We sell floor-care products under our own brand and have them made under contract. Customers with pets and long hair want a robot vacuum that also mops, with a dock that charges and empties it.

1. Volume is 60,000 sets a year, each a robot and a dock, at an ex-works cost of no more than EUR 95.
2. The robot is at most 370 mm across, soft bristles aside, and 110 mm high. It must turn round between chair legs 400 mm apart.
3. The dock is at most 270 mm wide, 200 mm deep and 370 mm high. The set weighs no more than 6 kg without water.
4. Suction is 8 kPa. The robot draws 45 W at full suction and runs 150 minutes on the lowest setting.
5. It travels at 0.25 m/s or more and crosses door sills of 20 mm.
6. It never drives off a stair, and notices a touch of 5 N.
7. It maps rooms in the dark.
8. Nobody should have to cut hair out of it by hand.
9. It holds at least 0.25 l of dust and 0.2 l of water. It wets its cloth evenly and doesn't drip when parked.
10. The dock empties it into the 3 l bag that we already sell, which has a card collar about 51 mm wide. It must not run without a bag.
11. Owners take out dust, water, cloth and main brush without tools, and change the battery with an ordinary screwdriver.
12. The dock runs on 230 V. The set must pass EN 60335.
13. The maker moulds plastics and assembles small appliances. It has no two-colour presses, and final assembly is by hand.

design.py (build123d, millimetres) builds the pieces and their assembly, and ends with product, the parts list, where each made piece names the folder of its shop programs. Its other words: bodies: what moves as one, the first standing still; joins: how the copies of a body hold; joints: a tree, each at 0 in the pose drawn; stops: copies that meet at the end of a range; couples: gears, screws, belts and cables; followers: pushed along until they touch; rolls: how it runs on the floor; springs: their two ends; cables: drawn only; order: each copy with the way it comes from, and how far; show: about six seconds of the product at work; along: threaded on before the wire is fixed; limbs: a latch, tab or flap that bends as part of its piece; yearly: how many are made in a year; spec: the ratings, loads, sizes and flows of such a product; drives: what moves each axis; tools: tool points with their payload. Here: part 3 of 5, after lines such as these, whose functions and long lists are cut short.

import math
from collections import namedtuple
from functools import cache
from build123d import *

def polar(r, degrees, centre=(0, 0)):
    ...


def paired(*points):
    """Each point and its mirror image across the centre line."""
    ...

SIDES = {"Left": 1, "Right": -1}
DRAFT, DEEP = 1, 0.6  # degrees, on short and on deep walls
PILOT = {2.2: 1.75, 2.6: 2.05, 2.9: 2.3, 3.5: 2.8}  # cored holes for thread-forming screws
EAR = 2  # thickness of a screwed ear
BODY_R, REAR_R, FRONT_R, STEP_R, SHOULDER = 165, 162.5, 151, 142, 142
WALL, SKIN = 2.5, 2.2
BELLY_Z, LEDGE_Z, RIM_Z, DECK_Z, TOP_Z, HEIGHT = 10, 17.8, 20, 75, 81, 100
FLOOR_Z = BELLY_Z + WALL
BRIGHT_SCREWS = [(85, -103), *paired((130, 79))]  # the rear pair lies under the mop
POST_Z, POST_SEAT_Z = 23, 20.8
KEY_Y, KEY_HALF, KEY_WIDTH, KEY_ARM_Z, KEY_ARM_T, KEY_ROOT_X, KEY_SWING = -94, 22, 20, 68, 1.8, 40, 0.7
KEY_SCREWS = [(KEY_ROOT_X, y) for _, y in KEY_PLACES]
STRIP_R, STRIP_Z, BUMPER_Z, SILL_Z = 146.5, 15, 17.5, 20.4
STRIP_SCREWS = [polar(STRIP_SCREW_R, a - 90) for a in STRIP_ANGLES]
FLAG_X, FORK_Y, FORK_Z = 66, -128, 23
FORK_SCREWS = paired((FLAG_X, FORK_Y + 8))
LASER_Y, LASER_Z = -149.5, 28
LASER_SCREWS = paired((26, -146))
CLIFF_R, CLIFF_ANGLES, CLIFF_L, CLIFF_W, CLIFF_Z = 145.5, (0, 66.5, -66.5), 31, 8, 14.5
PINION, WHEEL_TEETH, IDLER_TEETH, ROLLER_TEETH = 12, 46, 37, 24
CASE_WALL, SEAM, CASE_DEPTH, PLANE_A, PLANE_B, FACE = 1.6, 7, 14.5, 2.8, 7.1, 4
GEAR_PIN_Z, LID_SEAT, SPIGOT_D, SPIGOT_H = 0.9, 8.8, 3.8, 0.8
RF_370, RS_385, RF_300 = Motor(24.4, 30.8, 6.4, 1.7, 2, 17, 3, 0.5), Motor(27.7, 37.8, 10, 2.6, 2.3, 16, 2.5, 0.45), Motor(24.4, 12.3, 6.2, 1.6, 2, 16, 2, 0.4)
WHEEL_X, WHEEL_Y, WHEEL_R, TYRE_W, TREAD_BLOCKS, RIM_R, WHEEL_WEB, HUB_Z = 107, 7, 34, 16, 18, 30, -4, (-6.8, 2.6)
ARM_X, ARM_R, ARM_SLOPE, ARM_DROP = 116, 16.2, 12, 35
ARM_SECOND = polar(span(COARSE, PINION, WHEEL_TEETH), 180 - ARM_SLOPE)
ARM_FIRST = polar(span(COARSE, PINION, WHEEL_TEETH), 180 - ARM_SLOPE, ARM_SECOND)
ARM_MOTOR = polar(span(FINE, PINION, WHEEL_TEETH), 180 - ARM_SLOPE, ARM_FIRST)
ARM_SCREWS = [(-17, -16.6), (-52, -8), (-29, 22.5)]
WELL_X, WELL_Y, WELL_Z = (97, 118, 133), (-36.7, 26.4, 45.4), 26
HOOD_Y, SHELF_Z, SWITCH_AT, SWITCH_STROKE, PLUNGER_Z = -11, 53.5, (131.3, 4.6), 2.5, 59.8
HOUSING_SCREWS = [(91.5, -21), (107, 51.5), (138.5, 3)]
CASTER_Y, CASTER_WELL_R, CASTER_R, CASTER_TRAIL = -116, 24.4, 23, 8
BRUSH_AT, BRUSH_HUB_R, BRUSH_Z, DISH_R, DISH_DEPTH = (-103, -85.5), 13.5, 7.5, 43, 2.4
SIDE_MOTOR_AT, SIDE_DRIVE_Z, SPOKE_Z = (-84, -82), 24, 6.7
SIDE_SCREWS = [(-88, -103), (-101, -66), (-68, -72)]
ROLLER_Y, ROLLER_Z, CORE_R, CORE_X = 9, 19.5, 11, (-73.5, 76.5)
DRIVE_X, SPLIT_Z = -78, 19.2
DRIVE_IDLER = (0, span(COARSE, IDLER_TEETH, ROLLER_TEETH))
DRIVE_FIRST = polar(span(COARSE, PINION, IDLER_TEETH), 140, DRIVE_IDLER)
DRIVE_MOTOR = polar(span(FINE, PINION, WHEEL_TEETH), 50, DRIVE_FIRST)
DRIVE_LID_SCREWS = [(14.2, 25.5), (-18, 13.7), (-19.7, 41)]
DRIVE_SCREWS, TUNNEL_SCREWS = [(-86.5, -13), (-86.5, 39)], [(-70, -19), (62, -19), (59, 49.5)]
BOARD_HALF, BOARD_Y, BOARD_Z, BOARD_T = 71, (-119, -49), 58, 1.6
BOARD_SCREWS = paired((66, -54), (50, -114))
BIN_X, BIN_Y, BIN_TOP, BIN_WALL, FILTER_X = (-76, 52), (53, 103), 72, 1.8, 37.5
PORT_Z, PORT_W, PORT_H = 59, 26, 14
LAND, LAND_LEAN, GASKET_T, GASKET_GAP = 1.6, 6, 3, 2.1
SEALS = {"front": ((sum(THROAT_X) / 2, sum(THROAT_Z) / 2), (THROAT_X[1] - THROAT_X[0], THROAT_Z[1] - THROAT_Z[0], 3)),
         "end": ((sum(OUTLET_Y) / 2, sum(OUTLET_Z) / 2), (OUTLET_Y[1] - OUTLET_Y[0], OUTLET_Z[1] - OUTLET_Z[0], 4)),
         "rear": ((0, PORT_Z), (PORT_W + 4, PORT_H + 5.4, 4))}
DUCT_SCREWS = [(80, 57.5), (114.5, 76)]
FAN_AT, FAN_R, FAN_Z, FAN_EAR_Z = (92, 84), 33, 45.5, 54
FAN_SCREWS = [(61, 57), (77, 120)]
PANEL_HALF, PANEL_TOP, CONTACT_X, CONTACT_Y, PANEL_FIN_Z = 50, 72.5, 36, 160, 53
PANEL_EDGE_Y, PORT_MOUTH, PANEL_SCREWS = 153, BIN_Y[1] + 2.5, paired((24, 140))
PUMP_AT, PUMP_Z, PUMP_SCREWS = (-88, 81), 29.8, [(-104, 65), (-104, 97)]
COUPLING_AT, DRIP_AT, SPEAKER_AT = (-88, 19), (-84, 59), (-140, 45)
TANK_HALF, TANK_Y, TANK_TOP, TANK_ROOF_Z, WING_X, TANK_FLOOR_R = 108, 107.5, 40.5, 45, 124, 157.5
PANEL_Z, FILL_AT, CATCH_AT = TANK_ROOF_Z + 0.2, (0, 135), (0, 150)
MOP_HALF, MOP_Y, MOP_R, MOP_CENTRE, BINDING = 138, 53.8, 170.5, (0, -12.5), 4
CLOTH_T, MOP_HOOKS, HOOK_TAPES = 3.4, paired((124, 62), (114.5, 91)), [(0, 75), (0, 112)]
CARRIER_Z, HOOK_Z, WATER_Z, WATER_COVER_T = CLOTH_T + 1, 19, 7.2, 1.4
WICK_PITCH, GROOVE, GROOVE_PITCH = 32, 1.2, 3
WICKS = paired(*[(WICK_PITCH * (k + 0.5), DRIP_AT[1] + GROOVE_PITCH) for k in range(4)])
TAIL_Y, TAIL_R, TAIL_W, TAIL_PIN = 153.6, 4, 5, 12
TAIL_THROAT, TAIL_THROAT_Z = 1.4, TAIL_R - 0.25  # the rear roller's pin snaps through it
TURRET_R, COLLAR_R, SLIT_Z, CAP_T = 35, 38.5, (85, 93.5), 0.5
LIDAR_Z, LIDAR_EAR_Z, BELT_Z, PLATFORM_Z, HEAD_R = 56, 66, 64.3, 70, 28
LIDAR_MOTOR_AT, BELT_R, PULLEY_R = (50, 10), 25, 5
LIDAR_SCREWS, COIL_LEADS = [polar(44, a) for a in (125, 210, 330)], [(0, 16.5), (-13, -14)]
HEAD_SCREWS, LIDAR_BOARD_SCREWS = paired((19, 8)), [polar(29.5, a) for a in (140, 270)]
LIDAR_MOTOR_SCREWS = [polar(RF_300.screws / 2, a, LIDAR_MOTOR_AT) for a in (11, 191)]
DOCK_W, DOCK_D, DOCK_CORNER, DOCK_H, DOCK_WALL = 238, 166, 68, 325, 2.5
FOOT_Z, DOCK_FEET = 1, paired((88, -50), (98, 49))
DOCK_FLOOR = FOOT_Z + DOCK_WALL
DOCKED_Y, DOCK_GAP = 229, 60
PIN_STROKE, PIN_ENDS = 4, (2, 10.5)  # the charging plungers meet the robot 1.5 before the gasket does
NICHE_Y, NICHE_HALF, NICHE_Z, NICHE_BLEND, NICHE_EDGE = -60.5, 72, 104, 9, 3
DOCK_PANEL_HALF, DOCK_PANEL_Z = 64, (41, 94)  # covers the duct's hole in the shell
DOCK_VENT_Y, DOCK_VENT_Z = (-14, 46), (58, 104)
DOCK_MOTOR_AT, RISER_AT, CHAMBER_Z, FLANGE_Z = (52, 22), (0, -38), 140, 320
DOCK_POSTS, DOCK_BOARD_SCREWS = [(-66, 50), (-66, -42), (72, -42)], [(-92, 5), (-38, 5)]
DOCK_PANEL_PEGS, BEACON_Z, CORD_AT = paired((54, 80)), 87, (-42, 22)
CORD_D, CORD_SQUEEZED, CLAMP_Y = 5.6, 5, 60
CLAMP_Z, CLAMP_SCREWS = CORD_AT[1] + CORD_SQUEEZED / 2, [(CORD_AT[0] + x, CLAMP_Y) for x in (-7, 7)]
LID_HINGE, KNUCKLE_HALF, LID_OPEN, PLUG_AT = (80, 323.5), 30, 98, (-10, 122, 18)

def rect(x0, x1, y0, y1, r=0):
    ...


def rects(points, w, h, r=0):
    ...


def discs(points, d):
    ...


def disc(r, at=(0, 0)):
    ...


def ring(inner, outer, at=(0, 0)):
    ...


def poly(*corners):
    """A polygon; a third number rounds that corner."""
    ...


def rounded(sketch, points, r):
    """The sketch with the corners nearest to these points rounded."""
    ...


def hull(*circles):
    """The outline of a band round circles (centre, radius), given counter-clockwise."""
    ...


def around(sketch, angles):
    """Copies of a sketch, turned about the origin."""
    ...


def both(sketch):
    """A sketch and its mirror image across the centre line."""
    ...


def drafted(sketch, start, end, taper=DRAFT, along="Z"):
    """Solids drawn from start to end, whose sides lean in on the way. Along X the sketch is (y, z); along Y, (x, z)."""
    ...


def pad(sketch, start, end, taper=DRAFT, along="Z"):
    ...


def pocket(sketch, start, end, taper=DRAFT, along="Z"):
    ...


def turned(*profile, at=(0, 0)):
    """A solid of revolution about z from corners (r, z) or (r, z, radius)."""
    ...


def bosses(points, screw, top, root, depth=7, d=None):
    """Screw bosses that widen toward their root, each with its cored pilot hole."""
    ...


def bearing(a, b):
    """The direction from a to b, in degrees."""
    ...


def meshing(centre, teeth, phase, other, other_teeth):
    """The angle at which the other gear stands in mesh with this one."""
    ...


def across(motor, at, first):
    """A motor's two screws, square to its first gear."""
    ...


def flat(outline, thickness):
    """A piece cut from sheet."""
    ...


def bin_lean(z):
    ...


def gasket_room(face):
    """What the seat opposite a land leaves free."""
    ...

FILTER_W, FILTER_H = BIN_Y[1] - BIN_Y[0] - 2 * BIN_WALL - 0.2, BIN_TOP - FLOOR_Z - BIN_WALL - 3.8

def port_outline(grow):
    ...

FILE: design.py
@cache
def make_rear_panel():
    """Carries the emptying duct and the two charging contacts."""
    z0, mouth = PANEL_Z, PORT_MOUTH
    with BuildPart() as p:
        add(turned((REAR_R - 2.5, z0), (REAR_R - 0.3, z0), (REAR_R - 0.6, PANEL_TOP), (REAR_R - 2.8, PANEL_TOP)))
        add(drafted(rect(-PANEL_HALF, PANEL_HALF, z0, PANEL_TOP), 140, 170, 0, "Y"), mode=Mode.INTERSECT)
        fins = drafted(rects(paired((23, PANEL_FIN_Z + EAR / 2)), 11, EAR - 0.1), PANEL_SCREWS[0][1] - 4, 170, -0.5, "Y")
        add([solid & Solid.make_cylinder(REAR_R - 1.5, HEIGHT) for solid in drafted(port_outline(2), mouth, 170, -DEEP, "Y") + fins])
        pad(rect(-20.5, 20.5, z0, PANEL_TOP), REAR_R - 3.3, REAR_R - 0.1, DRAFT, "Y")  # land for the dock's gasket
        pad(rects(paired((CONTACT_X, PORT_Z)), 12, 9), CONTACT_Y, CONTACT_Y - 4, -DRAFT, "Y")
        pocket(rects(paired((CONTACT_X, PORT_Z)), 8.6, 5.6), CONTACT_Y - 6, CONTACT_Y - 1.9, DRAFT, "Y")
        pocket(port_outline(0), mouth, 170, -DEEP, "Y")
        add(gasket_room("rear"), mode=Mode.SUBTRACT)
        pocket(rects(paired((PANEL_SCREWS[0][0], PANEL_FIN_Z)), 3, 8), PANEL_SCREWS[0][1] + 1.5, PANEL_SCREWS[0][1] - 5, -DEEP, "Y")
        pocket(rects(paired((CONTACT_X, PORT_Z - 5.1), (CONTACT_X, PORT_Z + 5.1)), 10.4, 1.2), 150, 170, 0, "Y")
    return p.part


CONTACT_T, CONTACT_SPAN, CONTACT_W = 0.4, 9.2, 10
CONTACT_LEG = [(90, 3.5), (30, 0.9), (-60, 1.8)]  # each bend of a leg, and the straight after it


def make_charging_contact():
    """A clip whose kinked legs snap behind its pad on the rear panel; its face lies on z = 0 and its legs point up."""
    t = CONTACT_T
    with BuildPart() as p:
        with BuildSketch() as section:
            with BuildLine() as middle:
                last = Line((0, t / 2), (CONTACT_SPAN / 2 - t, t / 2))
                for angle, straight in CONTACT_LEG:
                    bend = JernArc(last @ 1, last % 1, 1.5 * t, angle)
                    last = Line(bend @ 1, bend @ 1 + (bend % 1) * straight)
                mirror(about=Plane.YZ)
            trace(middle.line, t)
        pad(section.sketch, -CONTACT_W / 2, CONTACT_W / 2, 0, "Y")
    return p.part


# ---------------------------------------------------------------- tank and mop
def tank_outline(inset=0):
    """At the tank's rim; it narrows downward."""
    return rounded(rect(-TANK_HALF + inset, TANK_HALF - inset, TANK_Y + inset, 170) & disc(BODY_R - inset), paired((TANK_HALF, TANK_Y)), 4 - inset if inset < 3 else 1)


def valve_hole():
    """With a recess for the valve's outer flange."""
    return [turned((0, -30), (5, -30), (5, 1.25), (3.5, 1.25), (3.5, 3.6), (0, 3.6)).moved(Pos(COUPLING_AT[0], TANK_Y, COUPLING_AT[1]) * ALONG_Y)]


@cache
def make_tank():
    bottom = FLOOR_Z + 0.1
    with BuildPart() as p:
        pad(tank_outline(), TANK_TOP, bottom, DEEP)
        # Wings that lap over the upper body
        wings = both(ring(REAR_R + 0.3, BODY_R) & rect(TANK_HALF - 3, WING_X, 0, 170))
        pad(wings, TANK_TOP, bottom, DEEP)
        pocket(tank_outline(1.8), TANK_TOP, bottom + 1.8, DEEP)
        pad(rects([(COUPLING_AT[0], TANK_Y + 2.25)], 13, 1.5), COUPLING_AT[1] + 6.5, bottom + 1, -DEEP)
        add(valve_hole(), mode=Mode.SUBTRACT)
        pad(poly((CATCH_AT[1] - 3.6, bottom + 0.1), (CATCH_AT[1] + 2.3, bottom + 0.1), (CATCH_AT[1] + 0.4, bottom - 1.8), (CATCH_AT[1] - 0.3, bottom - 1.8)), -6, 6, 0, "X")  # detent, 30 degrees in and 45 out
    return p.part


def make_tank_lid():
    with BuildPart() as p:
        pad(tank_outline(), TANK_TOP, TANK_TOP + 1.8, 0)
        pad(tank_outline(1.9) - tank_outline(3.1), TANK_TOP, TANK_TOP - 2, 0)
        pad(disc(13.6, FILL_AT), TANK_TOP, TANK_TOP - 1.8, 0)
        pocket(disc(12, FILL_AT), TANK_TOP + 2, TANK_TOP, 0)
        pocket(disc(8, FILL_AT), TANK_TOP - 3, TANK_TOP + 1, 0)
    return p.part


def make_fill_plug():
    with BuildPart() as p:
        add(turned((0, -3.4), (7.6, -3.4), (8.3, -2.4), (8.3, 0), (11, 0), (11, 1.6), (6, 1.6), (5.8, -1.8), (1.6, -1.8), (1.5, 1.6), (0, 1.6)))
        pocket(disc(0.5, (3.7, 0)), -4, 0, 0)  # lets air in as the pump draws
    return p.part


def make_water_coupling():
    """Stands in the wall of the tank's bay between its flange and a barb; +z enters the tank's valve."""
    with BuildPart() as p:
        add(turned((1, 10), (1.4, 10), (1.9, 8.6), (2, 2.85), (2.9, 2.85), (3.24, 2.5), (3.24, 2.4), (3.03, 2.4), (3.03, 0), (4.5, 0), (4.5, -1.4), (1.8, -1.4), (1.6, -6), (0.9, -6), (0.8, 0)))
    return p.part


def mop_outline(inset=0):
    """The cloth's outline, with the notch for the rear roller."""
    outline = rect(inset - MOP_HALF, MOP_HALF - inset, MOP_Y + inset, 170) & disc(MOP_R - inset, MOP_CENTRE)
    outline = rounded(rounded(outline, paired((MOP_HALF, MOP_Y)), 7 - inset), paired((MOP_HALF, 88)), 40 - inset)
    return rounded(outline - disc(14 + inset, (0, TAIL_Y + 10)), paired((14, 157)), 9 - inset)


def make_mop_cloth():
    return flat(mop_outline(BINDING), CLOTH_T)


def make_mop_binding():
    with BuildPart() as p:
        pad(mop_outline() - mop_outline(BINDING), 0.3, CLOTH_T + 0.4, 0)
    return p.part


def carrier_outline(inset=0):
    outline = rect(inset + 3 - MOP_HALF, MOP_HALF - 3 - inset, MOP_Y + 1 + inset, 170) & disc(MOP_R - 0.8 - inset, MOP_CENTRE)
    return rounded(rounded(outline, paired((MOP_HALF, MOP_Y)), 6 - inset), paired((MOP_HALF, 92)), 40 - inset)


def at_hooks(inner, outer, length):
    """A rectangle at each of the mop's hooks, between two distances outboard of it."""
    return rects([(x + math.copysign(1, x) * (inner + outer) / 2, y) for x, y in MOP_HOOKS], outer - inner, length)


def hook_wide(section):
    """A section (outboard, z) drawn across each of the mop's hooks, with draft on its ends."""
    return [drafted(poly(*[(x + math.copysign(1, x) * u, z) for u, z in section]), y - 5, y + 5, 0, "Y")[0] & drafted(rects([(x, y)], 12, 5), CARRIER_Z, HOOK_Z + 4, DEEP)[0] for x, y in MOP_HOOKS]


def water_bed():
    return rect(-WICKS[-2][0] - 3, WICKS[-2][0] + 3, DRIP_AT[1] - 2.6, DRIP_AT[1] + 3 * GROOVE_PITCH + 2.4, 1)


def water_grooves():
    """From the drip to the middle, then forking three times: the way to each of the eight spouts is equally long."""
    def run(x0, x1, row0, row1):
        (x0, x1), y = sorted((x0, x1)), DRIP_AT[1]
        return rect(x0 - GROOVE / 2, x1 + GROOVE / 2, y + row0 * GROOVE_PITCH - GROOVE / 2, y + row1 * GROOVE_PITCH + GROOVE / 2)

    grooves, forks = run(DRIP_AT[0], 0, 0, 0) + run(0, 0, 0, 3), [0]
    for row in (3, 2, 1):
        reach = WICK_PITCH * 2 ** (row - 2)
        for x in forks:
            grooves += run(x - reach, x + reach, row, row) + run(x, x, row, min(row + 1, 3))
        forks = [x + way * reach for x in forks for way in (-1, 1)]
    return grooves


def make_water_cover():
    return flat(water_bed() - disc(1, DRIP_AT), WATER_COVER_T)


def make_water_seal():  # closed-cell foam, between the cover and the chassis
    return flat(ring(1, 2.6), 2)


@cache
def make_mop_carrier():
    top = CARRIER_Z + 2
    with BuildPart() as p:
        pad(carrier_outline(), CARRIER_Z, top, 0)
        pad(carrier_outline() - carrier_outline(1.5), top, BELLY_Z)
        # Grooves under a welded cover share the water among eight spouts that touch the cloth
        pad(water_bed() + water_bed().moved(Pos(0, -1)), top, WATER_Z, 0)
        pocket(water_grooves(), WATER_Z, WATER_Z - GROOVE, 0)
        pad(discs(WICKS, 3.2), CARRIER_Z, CLOTH_T, 0)
        pocket(discs(WICKS, 0.9), 0, top, 0)
        # Long snap hooks that let go over a ramp of 45 degrees, at 0.8 % of strain
        add(hook_wide([(-0.8, top - 0.1), (0.72, top - 0.1), (0.85, HOOK_Z - 0.1), (1.6, HOOK_Z + 0.65), (1.6, HOOK_Z + 1.1), (0.7, HOOK_Z + 2.8), (-0.45, HOOK_Z + 2.8)]))
        pocket(at_hooks(0.72, 2.2, 5.4), CARRIER_Z - 1, top, 0)
        # Seat of the rear roller
        pad(carrier_outline() & disc(13.6, (0, TAIL_Y + 10)), CARRIER_Z, TAIL_R - 1.7, 0)
        pocket(rect(-TAIL_W / 2 - 0.3, TAIL_W / 2 + 0.3, TAIL_Y - TAIL_R - 0.5, 170), 0, BELLY_Z + 1, 0)
        pocket(disc(0.75, (TAIL_Y, TAIL_R)) + poly((TAIL_Y - 0.9, 2), (TAIL_Y + 0.9, 2), (TAIL_Y + TAIL_THROAT / 2, TAIL_THROAT_Z), (TAIL_Y - TAIL_THROAT / 2, TAIL_THROAT_Z)), -TAIL_PIN / 2 - 0.2, TAIL_PIN / 2 + 0.2, 0, "X")
    return p.part


def make_rear_roller():
    with BuildPart() as p:
        add(turned((0.82, -TAIL_W / 2), (TAIL_R - 0.05, -TAIL_W / 2, 0.8), (TAIL_R, 0), (TAIL_R - 0.05, TAIL_W / 2, 0.8), (0.82, TAIL_W / 2), (0.79, 0)))
    return p.part


# ---------------------------------------------------------------- lidar
BEARING_Z = 62.5
INDEX_R, INDEX_Z, INDEX_TEETH, INDEX_ANGLE = (22.7, 23.9), LIDAR_Z + 2.6, 15, 34  # a ring of teeth and the optical fork that reads it


def index_fork(grow=0):
    return around(rect(INDEX_R[0] - 2.3 - grow, INDEX_R[1] + 2.5 + grow, -2 - grow, 2 + grow), [INDEX_ANGLE])


def make_lidar_base():
    top = LIDAR_Z + 2
    with BuildPart() as p:
        pad(hull(((0, 0), 33), (LIDAR_MOTOR_AT, 14)) + around(hull(((0, 0), 7), ((44, 0), 4.6)), [bearing((0, 0), at) for at in LIDAR_SCREWS]), LIDAR_Z, top, 0)
        pad(discs(LIDAR_SCREWS, 8.8), top, LIDAR_EAR_Z)
        add(turned((6.4, LIDAR_Z), (9.7, LIDAR_Z), (9.6, BEARING_Z), (8.57, BEARING_Z), (8.51, BEARING_Z + 5), (8.67, BEARING_Z + 5.15), (8.67, BEARING_Z + 5.4), (8.2, BEARING_Z + 6.2), (6.4, BEARING_Z + 6.2)))  # a bead keeps the bearing on
        pad(discs(LIDAR_BOARD_SCREWS, 4.8), top, top + 5)
        pocket(discs(LIDAR_BOARD_SCREWS, PILOT[2.2]), LIDAR_Z, top + 3.8, DEEP)
        pocket(disc(6.8), LIDAR_Z - 0.1, BEARING_Z + 7)
        pocket(discs(LIDAR_SCREWS, 5.8), LIDAR_Z - 0.1, LIDAR_EAR_Z - 1.6)
        pocket(discs(LIDAR_SCREWS, 3), LIDAR_Z, LIDAR_EAR_Z + 1, 0)
        pocket(disc(RF_300.boss / 2 + 0.1, LIDAR_MOTOR_AT) + discs(LIDAR_MOTOR_SCREWS, 2.3) + disc(1.2, COIL_LEADS[0]) + index_fork(0.2), LIDAR_Z - 1, top + 1, 0)
    return p.part


def belt_groove(r):
    """Corners of a V-groove whose round belt runs at radius r."""
    return [(r + 0.6, BELT_Z - 2.2), (r + 0.6, BELT_Z - 1.45), (r - 0.8, BELT_Z - 0.3), (r - 0.8, BELT_Z + 0.3), (r + 0.6, BELT_Z + 1.45)]


def make_lidar_rotor():
    under = PLATFORM_Z - 2
    with BuildPart() as p:
        add(turned((BELT_R - 2.4, BELT_Z - 2.2), *belt_groove(BELT_R), (BELT_R + 0.6, BELT_Z + 2.2), (BELT_R - 0.4, BELT_Z + 2.6), (BELT_R - 0.3, under), (HEAD_R, under), (HEAD_R - 0.05, PLATFORM_Z), (11.65, PLATFORM_Z), (11.6, BEARING_Z + 5),
                   (12.93, BEARING_Z + 5), (12.99, BEARING_Z), (12.8, BEARING_Z - 0.15), (12.8, BEARING_Z - 0.4), (13.3, BEARING_Z - 1.2), (14.7, BEARING_Z - 1.2), (14.8, under), (BELT_R - 2.6, under)))
        # The teeth give the head's angle and speed; the narrow one marks home.
        teeth = around(rect(0, 30, -2.4, 2.4), [360 / INDEX_TEETH * k for k in range(1, INDEX_TEETH)]).faces() + rect(0, 30, -1.1, 1.1).faces()
        pad(Sketch([face for tooth in teeth for face in (ring(*INDEX_R) & tooth).faces()]), BELT_Z - 2.2, INDEX_Z)
        bosses(HEAD_SCREWS, 2.2, PLATFORM_Z + 6, PLATFORM_Z - 0.1, 6.5)
        pad(ring(HEAD_R - 2.8, HEAD_R - 1.5), PLATFORM_Z, PLATFORM_Z + 2)
        pocket(disc(1.2, COIL_LEADS[1]), under - 1, PLATFORM_Z + 1, 0)
    return p.part


def hood_window():
    return drafted(rect(-17, 17, *SLIT_Z, 3), -15, -60, -DRAFT, "Y")


def make_lidar_hood():
    top = HEIGHT - 3.6
    with BuildPart() as p:
        add(turned((HEAD_R - 1.45, PLATFORM_Z), (HEAD_R, PLATFORM_Z), (HEAD_R - 0.4, top, 2), (0, top), (0, top - 1.4), (HEAD_R - 1.8, top - 1.4, 0.8)))
        add(hood_window(), mode=Mode.SUBTRACT)
    return p.part


def make_lidar_pulley():
    bore = RF_300.shaft / 2 + 0.02  # bonded to the motor's shaft
    with BuildPart() as p:
        add(turned((bore, BELT_Z - 2.2), *belt_groove(PULLEY_R), (PULLEY_R + 0.6, BELT_Z + 2.2), (bore, BELT_Z + 2.2)).moved(Pos(0, 0, -BELT_Z)))
    return p.part


def make_lidar_belt():
    path = hull(((0, 0), BELT_R), (LIDAR_MOTOR_AT, PULLEY_R)).face().outer_wire()
    with BuildPart() as p:
        add(Solid.sweep(Face(Wire.make_circle(0.75, Plane(path @ 0, z_dir=path % 0))), path))
    return p.part


def make_turret():
    (low, high), top = SLIT_Z, HEIGHT - CAP_T
    with BuildPart() as p:
        add(turned((TURRET_R + 1.4, LIDAR_EAR_Z), (COLLAR_R, LIDAR_EAR_Z), (COLLAR_R - 0.25, low - 1.6, 1.2), (TURRET_R + 0.2, low), (TURRET_R + 0.25, low - 2.4), (TURRET_R + 1.2, low - 3.4)))
        add(turned((TURRET_R - 1.9, high), (TURRET_R, high), (TURRET_R - 0.1, top, 0.6), (0, top), (0, top - 1.8), (TURRET_R - 2, top - 1.8)))
        post = turned((TURRET_R - 1.6, low - 2), (TURRET_R + 0.7, low - 2), (TURRET_R + 0.7, low - 0.5), (TURRET_R - 0.05, high + 0.5), (TURRET_R - 1.85, high + 0.5))
        add([post & blade for blade in drafted(around(rect(30, 40, -1.2, 1.2), range(45, 360, 90)), low - 3, high + 1, -DEEP)])
        pad(around(hull(((44, 0), 3.6), ((COLLAR_R, 0), 3.6)), [bearing((0, 0), at) for at in LIDAR_SCREWS]) - disc(COLLAR_R - 1), LIDAR_EAR_Z, LIDAR_EAR_Z + EAR, 0)
        pocket(discs(LIDAR_SCREWS, 3), LIDAR_EAR_Z - 1, LIDAR_EAR_Z + EAR + 1, 0)
    return p.part


def make_turret_cap():
    return flat(disc(TURRET_R - 1), CAP_T)


def make_main_board():
    return flat(rect(-BOARD_HALF, BOARD_HALF, *BOARD_Y, 3) - discs(BOARD_SCREWS, 3.2), BOARD_T)


# ---------------------------------------------------------------- dock
def dock_outline(inset=0):
    """At the top; the tower narrows toward its foot by its draft."""
    return rects([(0, 0)], DOCK_W - 2 * inset, DOCK_D - 2 * inset, DOCK_CORNER - inset)

def niche(grow):
    """The recess that takes the robot's tail."""
    half, back, corner = NICHE_HALF + grow * 0.4, NICHE_Y + grow, NICHE_BLEND + 3 + grow
    with BuildPart() as p:
        pad(poly((-half, back, corner), (half, back, corner), (half + 48, back - 40), (-half - 48, back - 40)), -1, NICHE_Z + grow, DEEP)
        fillet(p.faces().sort_by(Axis.Z)[-1].edges().sort_by(Axis.Y)[1:], NICHE_BLEND + grow)
    return p.solid()


def dock_form(inset):
    with BuildPart() as p:
        pad(dock_outline(inset), DOCK_H + bool(inset), FOOT_Z + inset, 0.5)
        add(niche(inset), mode=Mode.SUBTRACT)
        if not inset:
            fillet([e for e in p.edges(Select.NEW) if e.center().Z > DOCK_FLOOR], NICHE_EDGE)
    return p.solid()


def dock_holes():
    (y0, y1), (z0, z1) = DOCK_VENT_Y, DOCK_VENT_Z
    vents = rects([(y0 + (y1 - y0) * (k + row % 2 / 2) / 9, z0 + (z1 - z0) * row / 5) for row in range(6) for k in range(10 - row % 2)], 2, 6.5)
    front = discs([(0, PORT_Z)], 34) + discs(paired((CONTACT_X, PORT_Z)), 8) + discs(DOCK_PANEL_PEGS, 3) + rects([(0, BEACON_Z)], 20, 7)
    return {"-Y": drafted(front, NICHE_Y - 3, NICHE_Y + 2.6, 0, "Y"), "+Y": drafted(discs([CORD_AT], 12), DOCK_D / 2 - 6, DOCK_D, 0, "Y"),
            "+X": drafted(vents, 103, DOCK_W / 2, 0, "X"), "-X": drafted(vents, -103, -DOCK_W / 2, 0, "X")}


def rim_notches():  # for the hinge, and for a finger under the lid
    return drafted(rect(-NICHE_HALF, NICHE_HALF, LID_HINGE[0] - 8, DOCK_D / 2 + 1) + rects([(-DOCK_W / 2, 0)], 12, 28), FLANGE_Z, DOCK_H + 1, -DRAFT)


@cache
def make_dock_shell():
    with BuildPart() as p:
        add(dock_form(0))
        add(dock_form(DOCK_WALL), mode=Mode.SUBTRACT)
        # Posts for the chamber and the elbow, seats of the motor and the feet, bosses of the board, saddle of the cord
        root = DOCK_FLOOR - 0.1
        pad(discs(DOCK_POSTS, 10), CHAMBER_Z, root, -DRAFT)
        pocket(discs(DOCK_POSTS, 5.4), CHAMBER_Z - 13, -1, -DRAFT)
        pocket(discs(DOCK_POSTS, PILOT[3.5]), CHAMBER_Z, CHAMBER_Z - 11.4, DEEP)
        pad(disc(4, RISER_AT), ELBOW_SEAT, root, -DRAFT)
        pocket(disc(2, RISER_AT), ELBOW_SEAT - 7, -1, -DRAFT)
        pocket(disc(1.85, RISER_AT), ELBOW_SEAT, ELBOW_SEAT - 5, DEEP)
        pad(ring(46.2, 48.2, DOCK_MOTOR_AT), root, 15)
        pad(discs(DOCK_FEET, 13.6), root, DOCK_FLOOR + 1.5, 0)
        pocket(discs(DOCK_FEET, 10.3), 0, 3, 0)
        bosses(DOCK_BOARD_SCREWS, 2.6, 10, root)
        pad(rects([(CORD_AT[0], CLAMP_Y)], 10, 1.8), CLAMP_Z - CORD_SQUEEZED, root, -DEEP)
        bosses(CLAMP_SCREWS, 2.6, CLAMP_Z, root, 14)
        add(rim_notches() + [hole for holes in dock_holes().values() for hole in holes], mode=Mode.SUBTRACT)
    return p.part


def make_cord_clamp():  # screwed down on its bosses, it squeezes the cord on to the saddle
    return flat(rects([(CORD_AT[0], CLAMP_Y)], 22, 7, 3) - discs(CLAMP_SCREWS, 3), 3)


CHAMBER_INSET, RISER_HALF, RISER_TOP, SPIGOT_L, RIB_PITCH, RIB_H = 8, 15, 263, 8, 28, 12
ELBOW_SEAT, ELBOW_R, ELBOW_BORE, ELBOW_TOP, FLANGE_R = 42, 14.5, 12.5, CHAMBER_Z - GASKET_GAP, 20
ELBOW_MOUTH, SOCKET_L = NICHE_Y + 2.9, 4.7
HOLDER_Z, RAIL_TOP, BAG_PORT_Z, COLLAR_HALF, COLLAR_T = (255, 305), 292, 284, 25.6, 3.6
HOLDER_INSET = (HOLDER_Z[0] - CHAMBER_Z - SKIN) * math.tan(math.radians(DEEP)) - 0.03
COLLAR_Y = RISER_AT[1] + RISER_HALF - HOLDER_INSET + 2
BAG_SENSOR_AT, LID_SENSOR_AT, SENSOR_LEAD_AT = (-19, 274), (0, -78.2), (-29, -34)


def elbow_branch(*profile):
    """A solid of revolution about the axis of the panel's spigot, from corners (r, distance behind the elbow's mouth)."""
    return turned(*profile).moved(Pos(0, ELBOW_MOUTH, PORT_Z) * ALONG_Y)


def elbow_bores():
    """By the way that each core leaves."""
    r, reach = ELBOW_BORE, RISER_AT[1] - ELBOW_MOUTH
    return {"+Z": [turned((0, PORT_Z - r), (r - 0.4, PORT_Z - r, r - 0.5), (r + 0.4, ELBOW_TOP), (FLANGE_R, ELBOW_TOP), (FLANGE_R, ELBOW_TOP + 30), (0, ELBOW_TOP + 30), at=RISER_AT)],
            "-Y": [elbow_branch((0, -30), (16, -30), (16, 0), (14.4, 0), (14.12, 0.8), (14.08, SOCKET_L), (r - 0.7, SOCKET_L), (r - 0.9, reach), (0, reach))]}


def make_suction_elbow():
    """Stands on its post, takes the panel's spigot, and seals by its flange against the chamber that is screwed down on it."""
    r, reach = ELBOW_R, RISER_AT[1] - ELBOW_MOUTH
    with BuildPart() as p:
        add(turned((0, PORT_Z - r), (r - 0.4, PORT_Z - r, r - 0.5), (r + 0.4, ELBOW_TOP - 3.6), (FLANGE_R, ELBOW_TOP - 1.8), (FLANGE_R, ELBOW_TOP), (0, ELBOW_TOP), at=RISER_AT))
        add(elbow_branch((0, 0), (16, 0), (16, SOCKET_L + 0.8), (r - 0.8, SOCKET_L + 3), (r - 0.9, reach), (0, reach)))
        add(turned((0, ELBOW_SEAT - 4), (1.3, ELBOW_SEAT - 4), (1.75, ELBOW_SEAT - 3), (1.75, ELBOW_SEAT), (2.6, ELBOW_SEAT), (2.6, PORT_Z - r + 1), (0, PORT_Z - r + 1), at=RISER_AT))
        for bore in elbow_bores().values():
            add(bore, mode=Mode.SUBTRACT)
    return p.part


def make_riser_gasket():
    return flat(ring(ELBOW_BORE + 0.5, FLANGE_R), GASKET_T)


def riser_outline(inset=0):
    """Round in front, flat toward the bag."""
    (x, y), half = RISER_AT, RISER_HALF - inset
    return poly((x - half, y - half, 13 - inset), (x + half, y - half, 13 - inset), (x + half, y + half, 7 - inset), (x - half, y + half, 7 - inset))


def holder_ports():
    """The way into the bag, and the window of the sensor that sees its collar."""
    return drafted(disc(11, (0, BAG_PORT_Z)), COLLAR_Y - 6, COLLAR_Y + 40, -DEEP, "Y") + drafted(disc(1.5, BAG_SENSOR_AT), COLLAR_Y - 2.4, COLLAR_Y + 40, 0, "Y")


def make_bag_holder():
    """Caps the standpipe and turns the air into the bag's side; the bag's collar slides down between its rails."""
    z0, z1 = HOLDER_Z
    with BuildPart() as p:
        pad(riser_outline(HOLDER_INSET - 2), z0, z1, DEEP)
        rails = rect(-COLLAR_HALF - 2.4, COLLAR_HALF + 2.4, COLLAR_Y - 2.4, COLLAR_Y + COLLAR_T + 2.4)
        pad(rails, z0, RAIL_TOP, DEEP)
        pocket(rect(-COLLAR_HALF, COLLAR_HALF, COLLAR_Y - 0.02, COLLAR_Y + COLLAR_T) + rect(4 - COLLAR_HALF, COLLAR_HALF - 4, COLLAR_Y, COLLAR_Y + 9), z0 + 2, z1 + 1, -DEEP)
        pocket(riser_outline(HOLDER_INSET), z0, z1 - 2, DEEP)
        add(holder_ports(), mode=Mode.SUBTRACT)
    return p.part


@cache
def make_bag_chamber():
    floor, (hy, hz) = CHAMBER_Z + SKIN, LID_HINGE
    with BuildPart() as p:
        pad(dock_outline(CHAMBER_INSET), FLANGE_Z, CHAMBER_Z, DEEP)
        pad(dock_outline(DOCK_WALL + 0.3), FLANGE_Z - SKIN, FLANGE_Z, 0)
        pad(dock_outline(CHAMBER_INSET - 1), FLANGE_Z, DOCK_H - 2, 0)
        pocket(dock_outline(CHAMBER_INSET + SKIN), DOCK_H - 2, floor, DEEP)
        # Standpipe up to the bag's holder, and a hole for the sensor's lead, which is sealed in
        pad(riser_outline(), floor, RISER_TOP, DEEP)
        pocket(riser_outline(2.1), CHAMBER_Z, RISER_TOP + 1, DEEP)
        pocket(disc(1.4, SENSOR_LEAD_AT), CHAMBER_Z - 1, floor + 1, 0)
        # Grille over the motor; ribs keep the bag off it, and stiffen the floor against the suction
        pocket(Sketch([face.moved(Pos(*DOCK_MOTOR_AT)) for face in around(rect(6, 22, -1.8, 1.8), range(0, 360, 36)).faces()]), CHAMBER_Z - 1, floor + 1, 0)
        pad(ring(30.2, 32, DOCK_MOTOR_AT), floor - 0.1, floor + 5)
        ribs = rects([(4 + RIB_PITCH * k, 0) for k in range(-3, 4)], 1.6, DOCK_D) & dock_outline(CHAMBER_INSET + SKIN + 1)
        pad(ribs - disc(31, DOCK_MOTOR_AT) - riser_outline(1), floor - 0.1, floor + RIB_H)
        pocket(discs(DOCK_POSTS, 3.9), CHAMBER_Z - 1, floor + 1, 0)
        for side in SIDES.values():
            pad(disc(2.9, LID_HINGE) + rect(hy - 2.9, hy + 0.2, FLANGE_Z - 1, hz), side * (KNUCKLE_HALF + 0.3), side * (KNUCKLE_HALF + 5.3), 0, "X")
        pocket(disc(0.99, LID_HINGE), -KNUCKLE_HALF - 6, KNUCKLE_HALF + 6, 0, "X")
    return p.part


def make_dock_lid():
    hy, hz = LID_HINGE
    with BuildPart() as p:
        pad(dock_outline(), DOCK_H, DOCK_H + 2.6, 0)
        fillet(p.faces().sort_by(Axis.Z)[-1].edges(), 1)
        pad(dock_outline(CHAMBER_INSET + 4.6) - dock_outline(CHAMBER_INSET + 6.2), DOCK_H, DOCK_H - 4)
        pad(rects(paired(*[(RIB_PITCH * (k + 0.5), 0) for k in range(3)]), 1.6, DOCK_D) & dock_outline(CHAMBER_INSET + 5.2), DOCK_H, DOCK_H - 15)  # ribs against the suction
        pad(disc(2.9, LID_HINGE) + rect(hy - 2.9, hy + 2.9, hz, DOCK_H + 1), KNUCKLE_HALF - 7, KNUCKLE_HALF, 0, "X")
        pad(disc(2.9, LID_HINGE) + rect(hy - 2.9, hy + 2.9, hz, DOCK_H + 1), 7 - KNUCKLE_HALF, -KNUCKLE_HALF, 0, "X")
        pocket(both(rect(KNUCKLE_HALF, KNUCKLE_HALF + 5.6, hy - 3.4, hy + 4)), DOCK_H - 1, DOCK_H + 4, 0)
        pocket(disc(2.05, LID_SENSOR_AT), DOCK_H - 1, DOCK_H + 0.5, 0)  # seat of the magnet
        # The eyes are open behind: a lid that is forced past its stop unclips from the pins
        pocket(disc(1.06, LID_HINGE) + poly((hy + 0.5, hz - 0.87), (hy + 3.2, hz - 1.15), (hy + 3.2, hz + 1.15), (hy + 0.5, hz + 0.87)), -KNUCKLE_HALF - 1, KNUCKLE_HALF + 1, 0, "X")
    return p.part


def make_lid_gasket():
    return flat(dock_outline(CHAMBER_INSET - 0.6) - dock_outline(CHAMBER_INSET + 3.4), 3)


def dock_face(z):
    """The y of the niche's back wall, which leans by its draft."""
    return NICHE_Y - (z + 1) * math.tan(math.radians(DEEP))


def make_dock_panel():
    """Drawn upright; its back lies on y = 0."""
    with BuildPart() as p:
        pad(rect(-DOCK_PANEL_HALF, DOCK_PANEL_HALF, *DOCK_PANEL_Z, 4), 0, -2, 0, "Y")
        pad(discs([(0, PORT_Z)], 28.2), 0, SPIGOT_L, DEEP, "Y")
        pad(discs(paired((CONTACT_X, PORT_Z)), 7.6), 0, 2.4, 0, "Y")
        pad(discs(DOCK_PANEL_PEGS, 2.6), 0, 5, DRAFT, "Y")
        pad(rects(paired((24, PORT_Z)), 3, 8), -2, -7.4, DRAFT, "Y")  # stops for the robot's tail
        pocket(discs([(0, PORT_Z)], 24.6), -2, SPIGOT_L + 1, DEEP, "Y")
        pocket(discs(paired((CONTACT_X, PORT_Z)), 5), -3, 3, 0, "Y")
    return p.part


def make_dock_gasket():
    return flat(rects([(0, 0)], 40, 29, 8) - rects([(0, 0)], 29, 18.6, 3), 5)


def make_motor_cradle():
    with BuildPart() as p:
        add(turned((30, 0), (46, 0), (45.6, 26), (40.2, 26), (40, 14), (36, 14), (35.6, 5), (30, 5)))
    return p.part


def make_motor_gasket():
    return flat(ring(25, 42), 6)


def make_motor_filter():
    return flat(disc(30.6), 5)


# ---------------------------------------------------------------- bought parts
def screw(d, length, head, high, point):
    """A pan head with a cross recess; the origin is under the head."""
    with BuildPart() as p:
        add(turned((0, -length), (d / 2 - point * 0.5, -length), (d / 2, point - length), (d / 2, 0), (head / 2, 0), (head / 2, high, high * 0.55), (0, high)))
        pocket(rects([(0, 0)], head * 0.56, head * 0.13) + rects([(0, 0)], head * 0.13, head * 0.56), high + 0.1, high * 0.35, 0)
    return p.part


@cache
def tapping_screw(d, length):
    return screw(d, length, round(1.89 * d, 1), round(0.83 * d, 2), 0.8 * d)


@cache
def machine_screw(d, length):
    return screw(d, length, {2: 4, 2.5: 5, 3: 5.6}[d], 0.8 * d, 0.12 * d)


def sleeve(bore, outside, z0, z1):
    with BuildPart() as p:
        pad(ring(bore / 2, outside / 2) if bore else disc(outside / 2), z0, z1, 0)
    return p.part


def dowel(d, length):
    with BuildPart() as p:
        add(turned((0, 0), (0.4 * d, 0), (d / 2, d / 10), (d / 2, length - d / 10), (0.4 * d, length), (0, length)))
    return p.part


def make_e_clip():
    return flat(ring(1.6, 3.5) - poly((0, -1.35), (1, -1.35), (4, -2), (4, 2), (1, 1.35), (0, 1.35)), 0.6)


def motor_can(motor):
    """A brushed motor's can: its face on z = 0, its tapped holes on the y axis."""
    bore, r, boss = motor.shaft / 2 + 0.02, motor.d / 2, motor.boss / 2
    with BuildPart() as p:
        add(turned((bore, -motor.length), (r, -motor.length, 0.8), (r, 0, 0.8), (boss, 0), (boss, motor.boss_length), (bore, motor.boss_length)))
        pocket(discs([(0, motor.screws / 2), (0, -motor.screws / 2)], motor.thread), 0, -3.5, 0)
    return p.part


def make_wheel_motor():
    back = -RF_370.length
    with BuildPart() as p:
        add(motor_can(RF_370))
        pad(ring(2, 11), back, back - 1.6, 0)  # Hall encoder board and its socket
        pad(rect(-6, 6, 7, 10.5), back - 1.6, back - 6, 0)
    return p.part


def make_wheel_motor_rotor():
    back = -RF_370.length
    with BuildPart() as p:
        pad(disc(RF_370.shaft / 2 - 0.005), back - 5, PLANE_A + FACE, 0)
        pad(disc(6), back - 5, back - 2.2, 0)  # magnet ring
    return p.part


def knurled_pin(d, length, knurl):
    """A pin for plastics, with straight knurls from z = 0."""
    with BuildPart() as p:
        add(dowel(d, length))
        pad(around(rect(d / 2 - 0.1, d / 2 + 0.08, -0.08, 0.08), range(0, 360, 36)), 0.4, knurl, 0)
    return p.part


def ears(points, centre, r):
    """Lugs from a unit's body out to its screws."""
    outline = Sketch()
    for at in points:
        outline += hull((at, 3.4), (polar(r, bearing(centre, at), centre), 3.4))
    return outline - discs(points, 3)


def make_side_gearmotor():
    with BuildPart() as p:
        pad(disc(15.7, BRUSH_AT), BELLY_Z + DISH_DEPTH, RIM_Z - 0.2, 0)
        pad(disc(13, BRUSH_AT), RIM_Z - 0.2, RIM_Z + 0.3, 0)
        pocket(disc(14.1, BRUSH_AT), BELLY_Z, 14.2, 0)
        pad(hull((BRUSH_AT, 14), (SIDE_MOTOR_AT, 13)), RIM_Z + 0.3, SIDE_DRIVE_Z + 7, 0)
        pad(ears(SIDE_SCREWS, (-92, -84), 10), SIDE_DRIVE_Z, SIDE_DRIVE_Z + EAR, 0)
        pad(disc(12.2, SIDE_MOTOR_AT), SIDE_DRIVE_Z + 7, SIDE_DRIVE_Z + 28, 0)
        pocket(disc(3.55, BRUSH_AT), 14, 26, 0)
    return p.part


def make_side_gearmotor_shaft():
    with BuildPart() as p:
        pad(rects([(0, 0)], 5, 5, 0.6), 7.8, 13.8, 0)
        pad(disc(3.5), 13.8, 25.9, 0)
        pocket(disc(1.5), 7, 16, 0)
    return p.part


SPOUT = (36, -FAN_R, 20 - FAN_R)


def make_fan():
    def scroll(inset):
        return disc(FAN_R - inset) + rect(0, SPOUT[0] + inset, SPOUT[1] + inset, SPOUT[2] - inset)

    with BuildPart() as p:
        pad(scroll(0), 0, 21, 0)
        pad(ears([(x - FAN_AT[0], y - FAN_AT[1]) for x, y in FAN_SCREWS], (0, 0), FAN_R - 2), FAN_EAR_Z - FAN_Z, FAN_EAR_Z - FAN_Z + EAR, 0)
        pad(disc(17), 21, 27, 0)
        pocket(scroll(1.6), 1.6, 19.4, 0)
        pocket(disc(14), -1, 2, 0)
        pocket(disc(1.53), 19, 26, 0)
    return p.part


def impeller(r, z0, z1, eye, shaft):
    """Back plate at z1, blades down to z0, and a shaft from the hub to the given height."""
    with BuildPart() as p:
        pad(disc(r), z1 - 1.2, z1, 0)
        pad(around(poly((eye, -0.5), (r * 0.82, r * 0.5), (r * 0.8, r * 0.5 + 1), (eye - 0.6, 0.4)), range(0, 360, 40)), z0, z1 - 1, 0)
        pad(disc(1.5), min(z1 - 4, shaft), max(z1, shaft), 0)
    return p.part


def make_pump():
    """Its axis is z, which lies along the robot's -x; y is up."""
    up = RIM_Z - PUMP_Z
    with BuildPart() as p:
        pad(rect(-11, 11, -14, 11, 3), -8, 8, 0)
        pad(disc(7.7), 8, 32, 0)
        pad(rect(-20, 20, up, up + EAR), 7, 20, 0)
        pocket(discs([(PUMP_AT[1] - y, PUMP_AT[0] - x) for x, y in PUMP_SCREWS], 3), up - 1, up + EAR + 0.01, 0, "Y")
        pad(disc(1.6, (COUPLING_AT[1] - PUMP_Z, 0)), -9, -16, 0, "X")
        pad(disc(1.6, (4, PUMP_AT[0] - DRIP_AT[0])), 9, 16, 0, "X")
        pocket(disc(7.2), -6, 0, 0)
        pocket(disc(1.53), -9, 7, 0)
    return p.part


def make_pump_rotor():
    with BuildPart() as p:
        pad(disc(4) + discs([polar(4.5, a) for a in (0, 120, 240)], 5), -5.8, -0.2, 0)
        pad(disc(1.5), -7.9, 6.9, 0)
    return p.part


def block(w, d, h, r=0):
    return flat(rects([(0, 0)], w, d, r), h)


def make_battery():
    """Four 18650 cells, two by two, with their protection board, in a wrap."""
    with BuildPart() as p:
        pad(rects([(0, 18.5)], 37, 37, 9), -36.3, 36.3, 0, "Y")
        pocket(rects([(0, -36.3)], 3.4, 5), -1, 38, 0)  # keyway
    return p.part


def make_battery_contacts():
    """Stands in the roof of the battery's bay, so that the pack comes out without a plug."""
    with BuildPart() as p:
        pad(rects([(0, 0)], 11.9, 5.9, 2), 0, 2, 0)
        pad(rects([(0, 0)], 14, 8, 1), 2, 4, 0)
        pad(poly((-5.9, 0), (5.9, 0), (6.45, 0.75), (-6.45, 0.75)), -1, 1, 0, "Y")  # its two barbs
    return p.part


def make_drop_switch():
    """Stands on z = 0; its plunger points to -y."""
    with BuildPart() as p:
        pad(rects([(0, 0)], 4, 6), 0, 10, 0)
        pocket(disc(1.03, (0, PLUNGER_Z - SWITCH_Z)), -3, 2, 0, "Y")
    return p.part


def make_light_barrier():
    with BuildPart() as p:
        pad(rect(-4.5, 4.5, -3, 11.5) - disc(1.5, (0, 8)), 0, 1.6, 0)
        pad(rects(paired((3, 0)), 3, 6), 1.6, 8, 0)
    return p.part


def make_cliff_sensor():
    seat = RIM_Z + 1.5 - CLIFF_Z
    with BuildPart() as p:
        pad(rects([(0, 0)], CLIFF_L - 2, CLIFF_W - 0.6, 1), seat, LASER_Z - CLIFF_Z, 0)
        pad(rects([(0, 0)], CLIFF_L - 2.8, CLIFF_W - 2.7, 1), seat - 2, seat, 0)
        pad(discs(paired((6.2, 0)), 4), 2.2, seat, 0)
    return p.part


def make_laser_module():
    with BuildPart() as p:
        pad(rect(-22, 22, LASER_Y - 5, LASER_Y + 6, 2), 0, 29, 0)
        pad(rect(-30, 30, LASER_Y - 0.5, LASER_Y + 6) - discs(LASER_SCREWS, 3), 0, EAR, 0)
        pad(discs([(0, 19)], 9) + discs(paired((15, 19)), 6), LASER_Y - 5, LASER_Y - 6.5, 0, "Y")
    return p.part


def make_range_finder():
    eye = sum(SLIT_Z) / 2
    with BuildPart() as p:
        pad(rect(-15.5, 15.5, -17, 14, 3), PLATFORM_Z + 2, HEIGHT - 6, 0)
        pad(rect(-22.4, 22.4, 4.6, 11.4, 3) - discs(HEAD_SCREWS, 2.5), PLATFORM_Z + 6, PLATFORM_Z + 7.6, 0)
        pad(discs(paired((9, eye)), 7.5), -16, -22.5, 0, "Y")
    return p.part


def make_lidar_board():
    with BuildPart() as p:
        pad(hull(((12, 8), 13.5), (LIDAR_BOARD_SCREWS[0], 3.4), (LIDAR_BOARD_SCREWS[1], 3.4)) - discs(LIDAR_BOARD_SCREWS, 2.5), -1.6, 0, 0)
        pad(disc(2.5), 0, 8, 0)
        pad(index_fork(), 0, 5.4, 0)
        pocket(ring(INDEX_R[0] - 0.6, INDEX_R[1] + 0.6), INDEX_Z - LIDAR_Z - 0.5, 6, 0)
        pad(rect(2, 11, -16, -10), -1.6, -7, 0)
    return p.part


def make_tank_valve():
    with BuildPart() as p:
        add(turned((1.85, 0), (4.9, 0), (4.9, 1), (3.6, 1), (3.6, 2.85), (4.4, 2.85), (3.2, 5), (2.6, 8), (1.85, 8)))
    return p.part


def make_dock_motor():
    top, foot = CHAMBER_Z - 4, DOCK_FLOOR + 5
    with BuildPart() as p:
        add(turned((0, foot), (35.7, foot), (35.7, foot + 9), (40.2, foot + 9), (40.2, 92), (50, 96), (50, top, 5), (16, top), (16, top - 2), (48, top - 2), (48, 104), (1.53, 104), (1.53, 12), (0, 12)))
        pocket(around(rect(44, 52, -8, 8), range(0, 360, 45)), 105, 113, 0)
    return p.part


def elbow(bore, outside, corners, bend):
    """A hose that turns one corner."""
    with BuildPart() as p:
        with BuildLine() as path:
            FilletPolyline(*corners, radius=bend)
        with BuildSketch(Plane(corners[0], z_dir=Vector(corners[1]) - Vector(corners[0]))):
            Circle(outside / 2)
            Circle(bore / 2, mode=Mode.SUBTRACT)
        sweep(path=path.line)
    return p.part


def make_drip_hose():
    return elbow(3.1, 5, [(DRIP_AT[0], PUMP_AT[1] - 11.3, PUMP_Z + 4), (*DRIP_AT, PUMP_Z + 4), (*DRIP_AT, FLOOR_Z + 1)], 6.5)


def make_dust_bag():
    """Its mouth lies high in its side."""
    floor, back, z0 = CHAMBER_Z + SKIN + RIB_H, COLLAR_Y + COLLAR_T, HOLDER_Z[0] + 2

    def outline(inset):
        return rects([(0, 0)], 200 - 2 * inset, 130 - 2 * inset, 52 - inset) - rect(-33 - inset, 33 + inset, -99, back + 3.4 + inset)

    with BuildPart() as p:
        pad(outline(0), floor, HOLDER_Z[1], 0)
        pad(rect(0.2 - COLLAR_HALF, COLLAR_HALF - 0.2, COLLAR_Y, back), z0, HOLDER_Z[1] - 3, -DEEP)
        pad(rects([(0, back - 1)], 20, 1), HOLDER_Z[1] - 3, HOLDER_Z[1] + 4, 0)  # tab of the shutter
        pad(disc(15, (0, BAG_PORT_Z)), back, back + 4, 0, "Y")
        pocket(outline(1), floor + 1, HOLDER_Z[1] - 1, 0)
        pocket(disc(13, (0, BAG_PORT_Z)), COLLAR_Y - 1, back + 5, 0, "Y")
    return p.part


def make_dock_board():
    (x0, y), (x1, _) = DOCK_BOARD_SCREWS
    with BuildPart() as p:
        pad(rect(x0 - 6, x1 + 6, y - 32, y + 32) - discs(DOCK_BOARD_SCREWS, 3), 0, 1.6, 0)
        pad(rects([(x0 + 26, y + 8)], 24, 22) + discs([(x0 + 12, y - 18), (x0 + 26, y - 18)], 10) + rects([(x1 - 8, y - 18)], 12, 16) + rects([(x1 - 6, y + 26)], 11, 9), 1.6, 16, 0)
    return p.part


def make_charging_pin():
    bottom = PIN_ENDS[0] - PIN_STROKE
    with BuildPart() as p:
        add(turned((0, -7), (2.2, -7), (2.65, -2.5), (2.5, -2.5), (2.5, 2), (3.4, 2), (3.4, 2.8), (2.2, 2.8), (2.2, 6), (1.53, 6), (1.53, bottom), (0, bottom)))
    return p.part


def make_charging_plunger():
    back, tip = PIN_ENDS
    with BuildPart() as p:
        add(turned((0, back), (1.5, back), (1.5, tip, 1), (0, tip)))
    return p.part


def make_cord_grip():
    with BuildPart() as p:
        add(turned((CORD_D / 2 - 0.05, -6), (5.4, -6), (6.8, -2.7), (6.05, -2.7), (6.05, 0.1), (8, 0.1), (8, 2), (4.6, 3), (4, 10), (CORD_D / 2 - 0.05, 10)))
    return p.part


def make_mains_plug():
    with BuildPart() as p:
        add(turned((0, 0), (5, 0), (7, 14), (18, 22), (18, 42), (0, 42)))
        pad(discs(paired((9.5, 0)), 4.8), 42, 61, 0)
    return p.part


# ---------------------------------------------------------------- places
FLIP = Rot(180, 0, 0)
ALONG_X, ALONG_Y, UPRIGHT = Plane.YZ.location, Rot(-90, 0, 0), Rot(90, 0, 0)
ROLLER = Pos(0, ROLLER_Y, ROLLER_Z)
DRIVE = Plane((DRIVE_X, ROLLER_Y, ROLLER_Z), x_dir=(0, -1, 0), z_dir=(-1, 0, 0)).location
PUMP = Plane((*PUMP_AT, PUMP_Z), x_dir=(0, -1, 0), z_dir=(-1, 0, 0)).location
DOCK_Y = DOCKED_Y + DOCK_GAP
DOCK = Pos(0, DOCK_Y, 0)
DOCK_FACE = DOCK * Pos(0, dock_face(0), 0) * Rot(DEEP, 0, 0)
CHARGING_PINS = [DOCK_FACE * Pos(x, 0, z) * UPRIGHT for x, z in paired((CONTACT_X, PORT_Z))]
BAG_SENSOR = Pos(BAG_SENSOR_AT[0] - 0.5, COLLAR_Y - 2.4, HOLDER_Z[0]) * Rot(-DEEP, 0, 0) * Pos(0, 0, BAG_SENSOR_AT[1] - HOLDER_Z[0]) * UPRIGHT
CASTER = Pos(0, CASTER_Y, 0)
CLIFFS = [Rot(0, 0, a) * Pos(0, -CLIFF_R, CLIFF_Z) for a in CLIFF_ANGLES]
THROAT = SEALS["front"][0]
BIN_MID, FILTER_Z = sum(BIN_Y) / 2, FLOOR_Z + BIN_WALL + FILTER_H / 2


def on_arm(side, at=(0, 0), z=0, turn=None):
    """A place in a wheel arm's own frame; turn is an angle there."""
    plane = Plane((side * ARM_X, WHEEL_Y, WHEEL_R), x_dir=(0, side, 0), z_dir=(side, 0, 0))
    return plane.location * Pos(side * at[0], at[1], z) * Rot(0, 0, 0 if turn is None else 90 + side * (turn - 90))


def on_drive(at=(0, 0), z=0, turn=0):
    return DRIVE * Pos(*at, z) * Rot(0, 0, turn)


def on_bin(face, u, z, depth=0, lean=DEEP):
    """On the bin's leaning front, rear or end wall, with z pointing out of it."""
    out = bin_lean(z) + depth
    if face == "end":
        return Pos(BIN_X[1] + out, u, z) * Rot(0, lean, 0) * ALONG_X
    way = 1 if face == "rear" else -1
    return Pos(u, BIN_Y[way > 0] + way * out, z) * Rot(-way * lean, 0, 0) * Rot(0, 0, 90 + 90 * way) * UPRIGHT


def on_land(face):
    return on_bin(face, *SEALS[face][0], LAND, LAND_LEAN)


def from_above(points, z):
    return [Pos(*at, z) for at in points]


def from_below(points, z):
    return [Pos(*at, z) * FLIP for at in points]


ARM_SECOND_TURN = meshing((0, 0), WHEEL_TEETH, 0, ARM_SECOND, PINION)
ARM_FIRST_TURN = meshing(ARM_SECOND, WHEEL_TEETH, ARM_SECOND_TURN, ARM_FIRST, PINION)
ARM_MOTOR_TURN = meshing(ARM_FIRST, WHEEL_TEETH, ARM_FIRST_TURN, ARM_MOTOR, PINION)
IDLER_TURN = meshing((0, 0), ROLLER_TEETH, 0, DRIVE_IDLER, IDLER_TEETH)
DRIVE_FIRST_TURN = meshing(DRIVE_IDLER, IDLER_TEETH, IDLER_TURN, DRIVE_FIRST, PINION)
DRIVE_MOTOR_TURN = meshing(DRIVE_FIRST, WHEEL_TEETH, DRIVE_FIRST_TURN, DRIVE_MOTOR, PINION)
SWITCH_Z = SHELF_Z + 1.9

SCREWS = {
    "Screw 2.6x8": {
        "tunnel": from_above(TUNNEL_SCREWS + DRIVE_SCREWS, SPLIT_Z + EAR),
        "wheels": from_above(paired(*HOUSING_SCREWS), WELL_Z + EAR),
        "side drive": from_above(SIDE_SCREWS, SIDE_DRIVE_Z + EAR),
        "sensors": from_above(FORK_SCREWS, FORK_Z + 1.6) + from_above(LASER_SCREWS, LASER_Z + EAR),
        "duct": from_above(DUCT_SCREWS + PUMP_SCREWS, RIM_Z + EAR) + from_above(PANEL_SCREWS, PANEL_FIN_Z + EAR),
        "fan": from_above(FAN_SCREWS, FAN_EAR_Z + EAR),
        "board": from_above(BOARD_SCREWS, BOARD_Z + BOARD_T),
        "strips": from_below(paired(*STRIP_SCREWS), STRIP_Z + 1.2),
        "dock board": [DOCK * place for place in from_above(DOCK_BOARD_SCREWS, 11.6) + from_above(CLAMP_SCREWS, CLAMP_Z + 3)]},
    "Screw 2.2x6.5": {
        **{name: [on_arm(side, at, LID_SEAT) for at in ARM_SCREWS] for name, side in SIDES.items()},
        "drive": [on_drive(at, LID_SEAT) for at in DRIVE_LID_SCREWS],
        "keys": from_below(KEY_SCREWS, KEY_ARM_Z),
        "head": from_above(HEAD_SCREWS, PLATFORM_Z + 7.6),
        "lidar board": from_below(LIDAR_BOARD_SCREWS, LIDAR_Z - 1.6)},
    "Screw 3.5x13": {
        "body": from_below(BRIGHT_SCREWS, POST_SEAT_Z),
        "dock": [DOCK * place for place in from_above(DOCK_POSTS, CHAMBER_Z + SKIN)]},
    "Motor screw M3": {
        **{name: [on_arm(side, at, CASE_WALL) for at in across(RF_370, ARM_MOTOR, ARM_FIRST)] for name, side in SIDES.items()}}}


def screw_places(piece):
    return [place for places in SCREWS[piece].values() for place in places]


def screws(piece, group):
    """The names of the copies in one group of screws."""
    groups = list(SCREWS[piece])
    first = sum(len(SCREWS[piece][g]) for g in groups[:groups.index(group)])
    return [f"{piece}-{first + k + 1}" for k in range(len(SCREWS[piece][group]))]


if __name__ == "__main__":
    sides = list(SIDES.values())
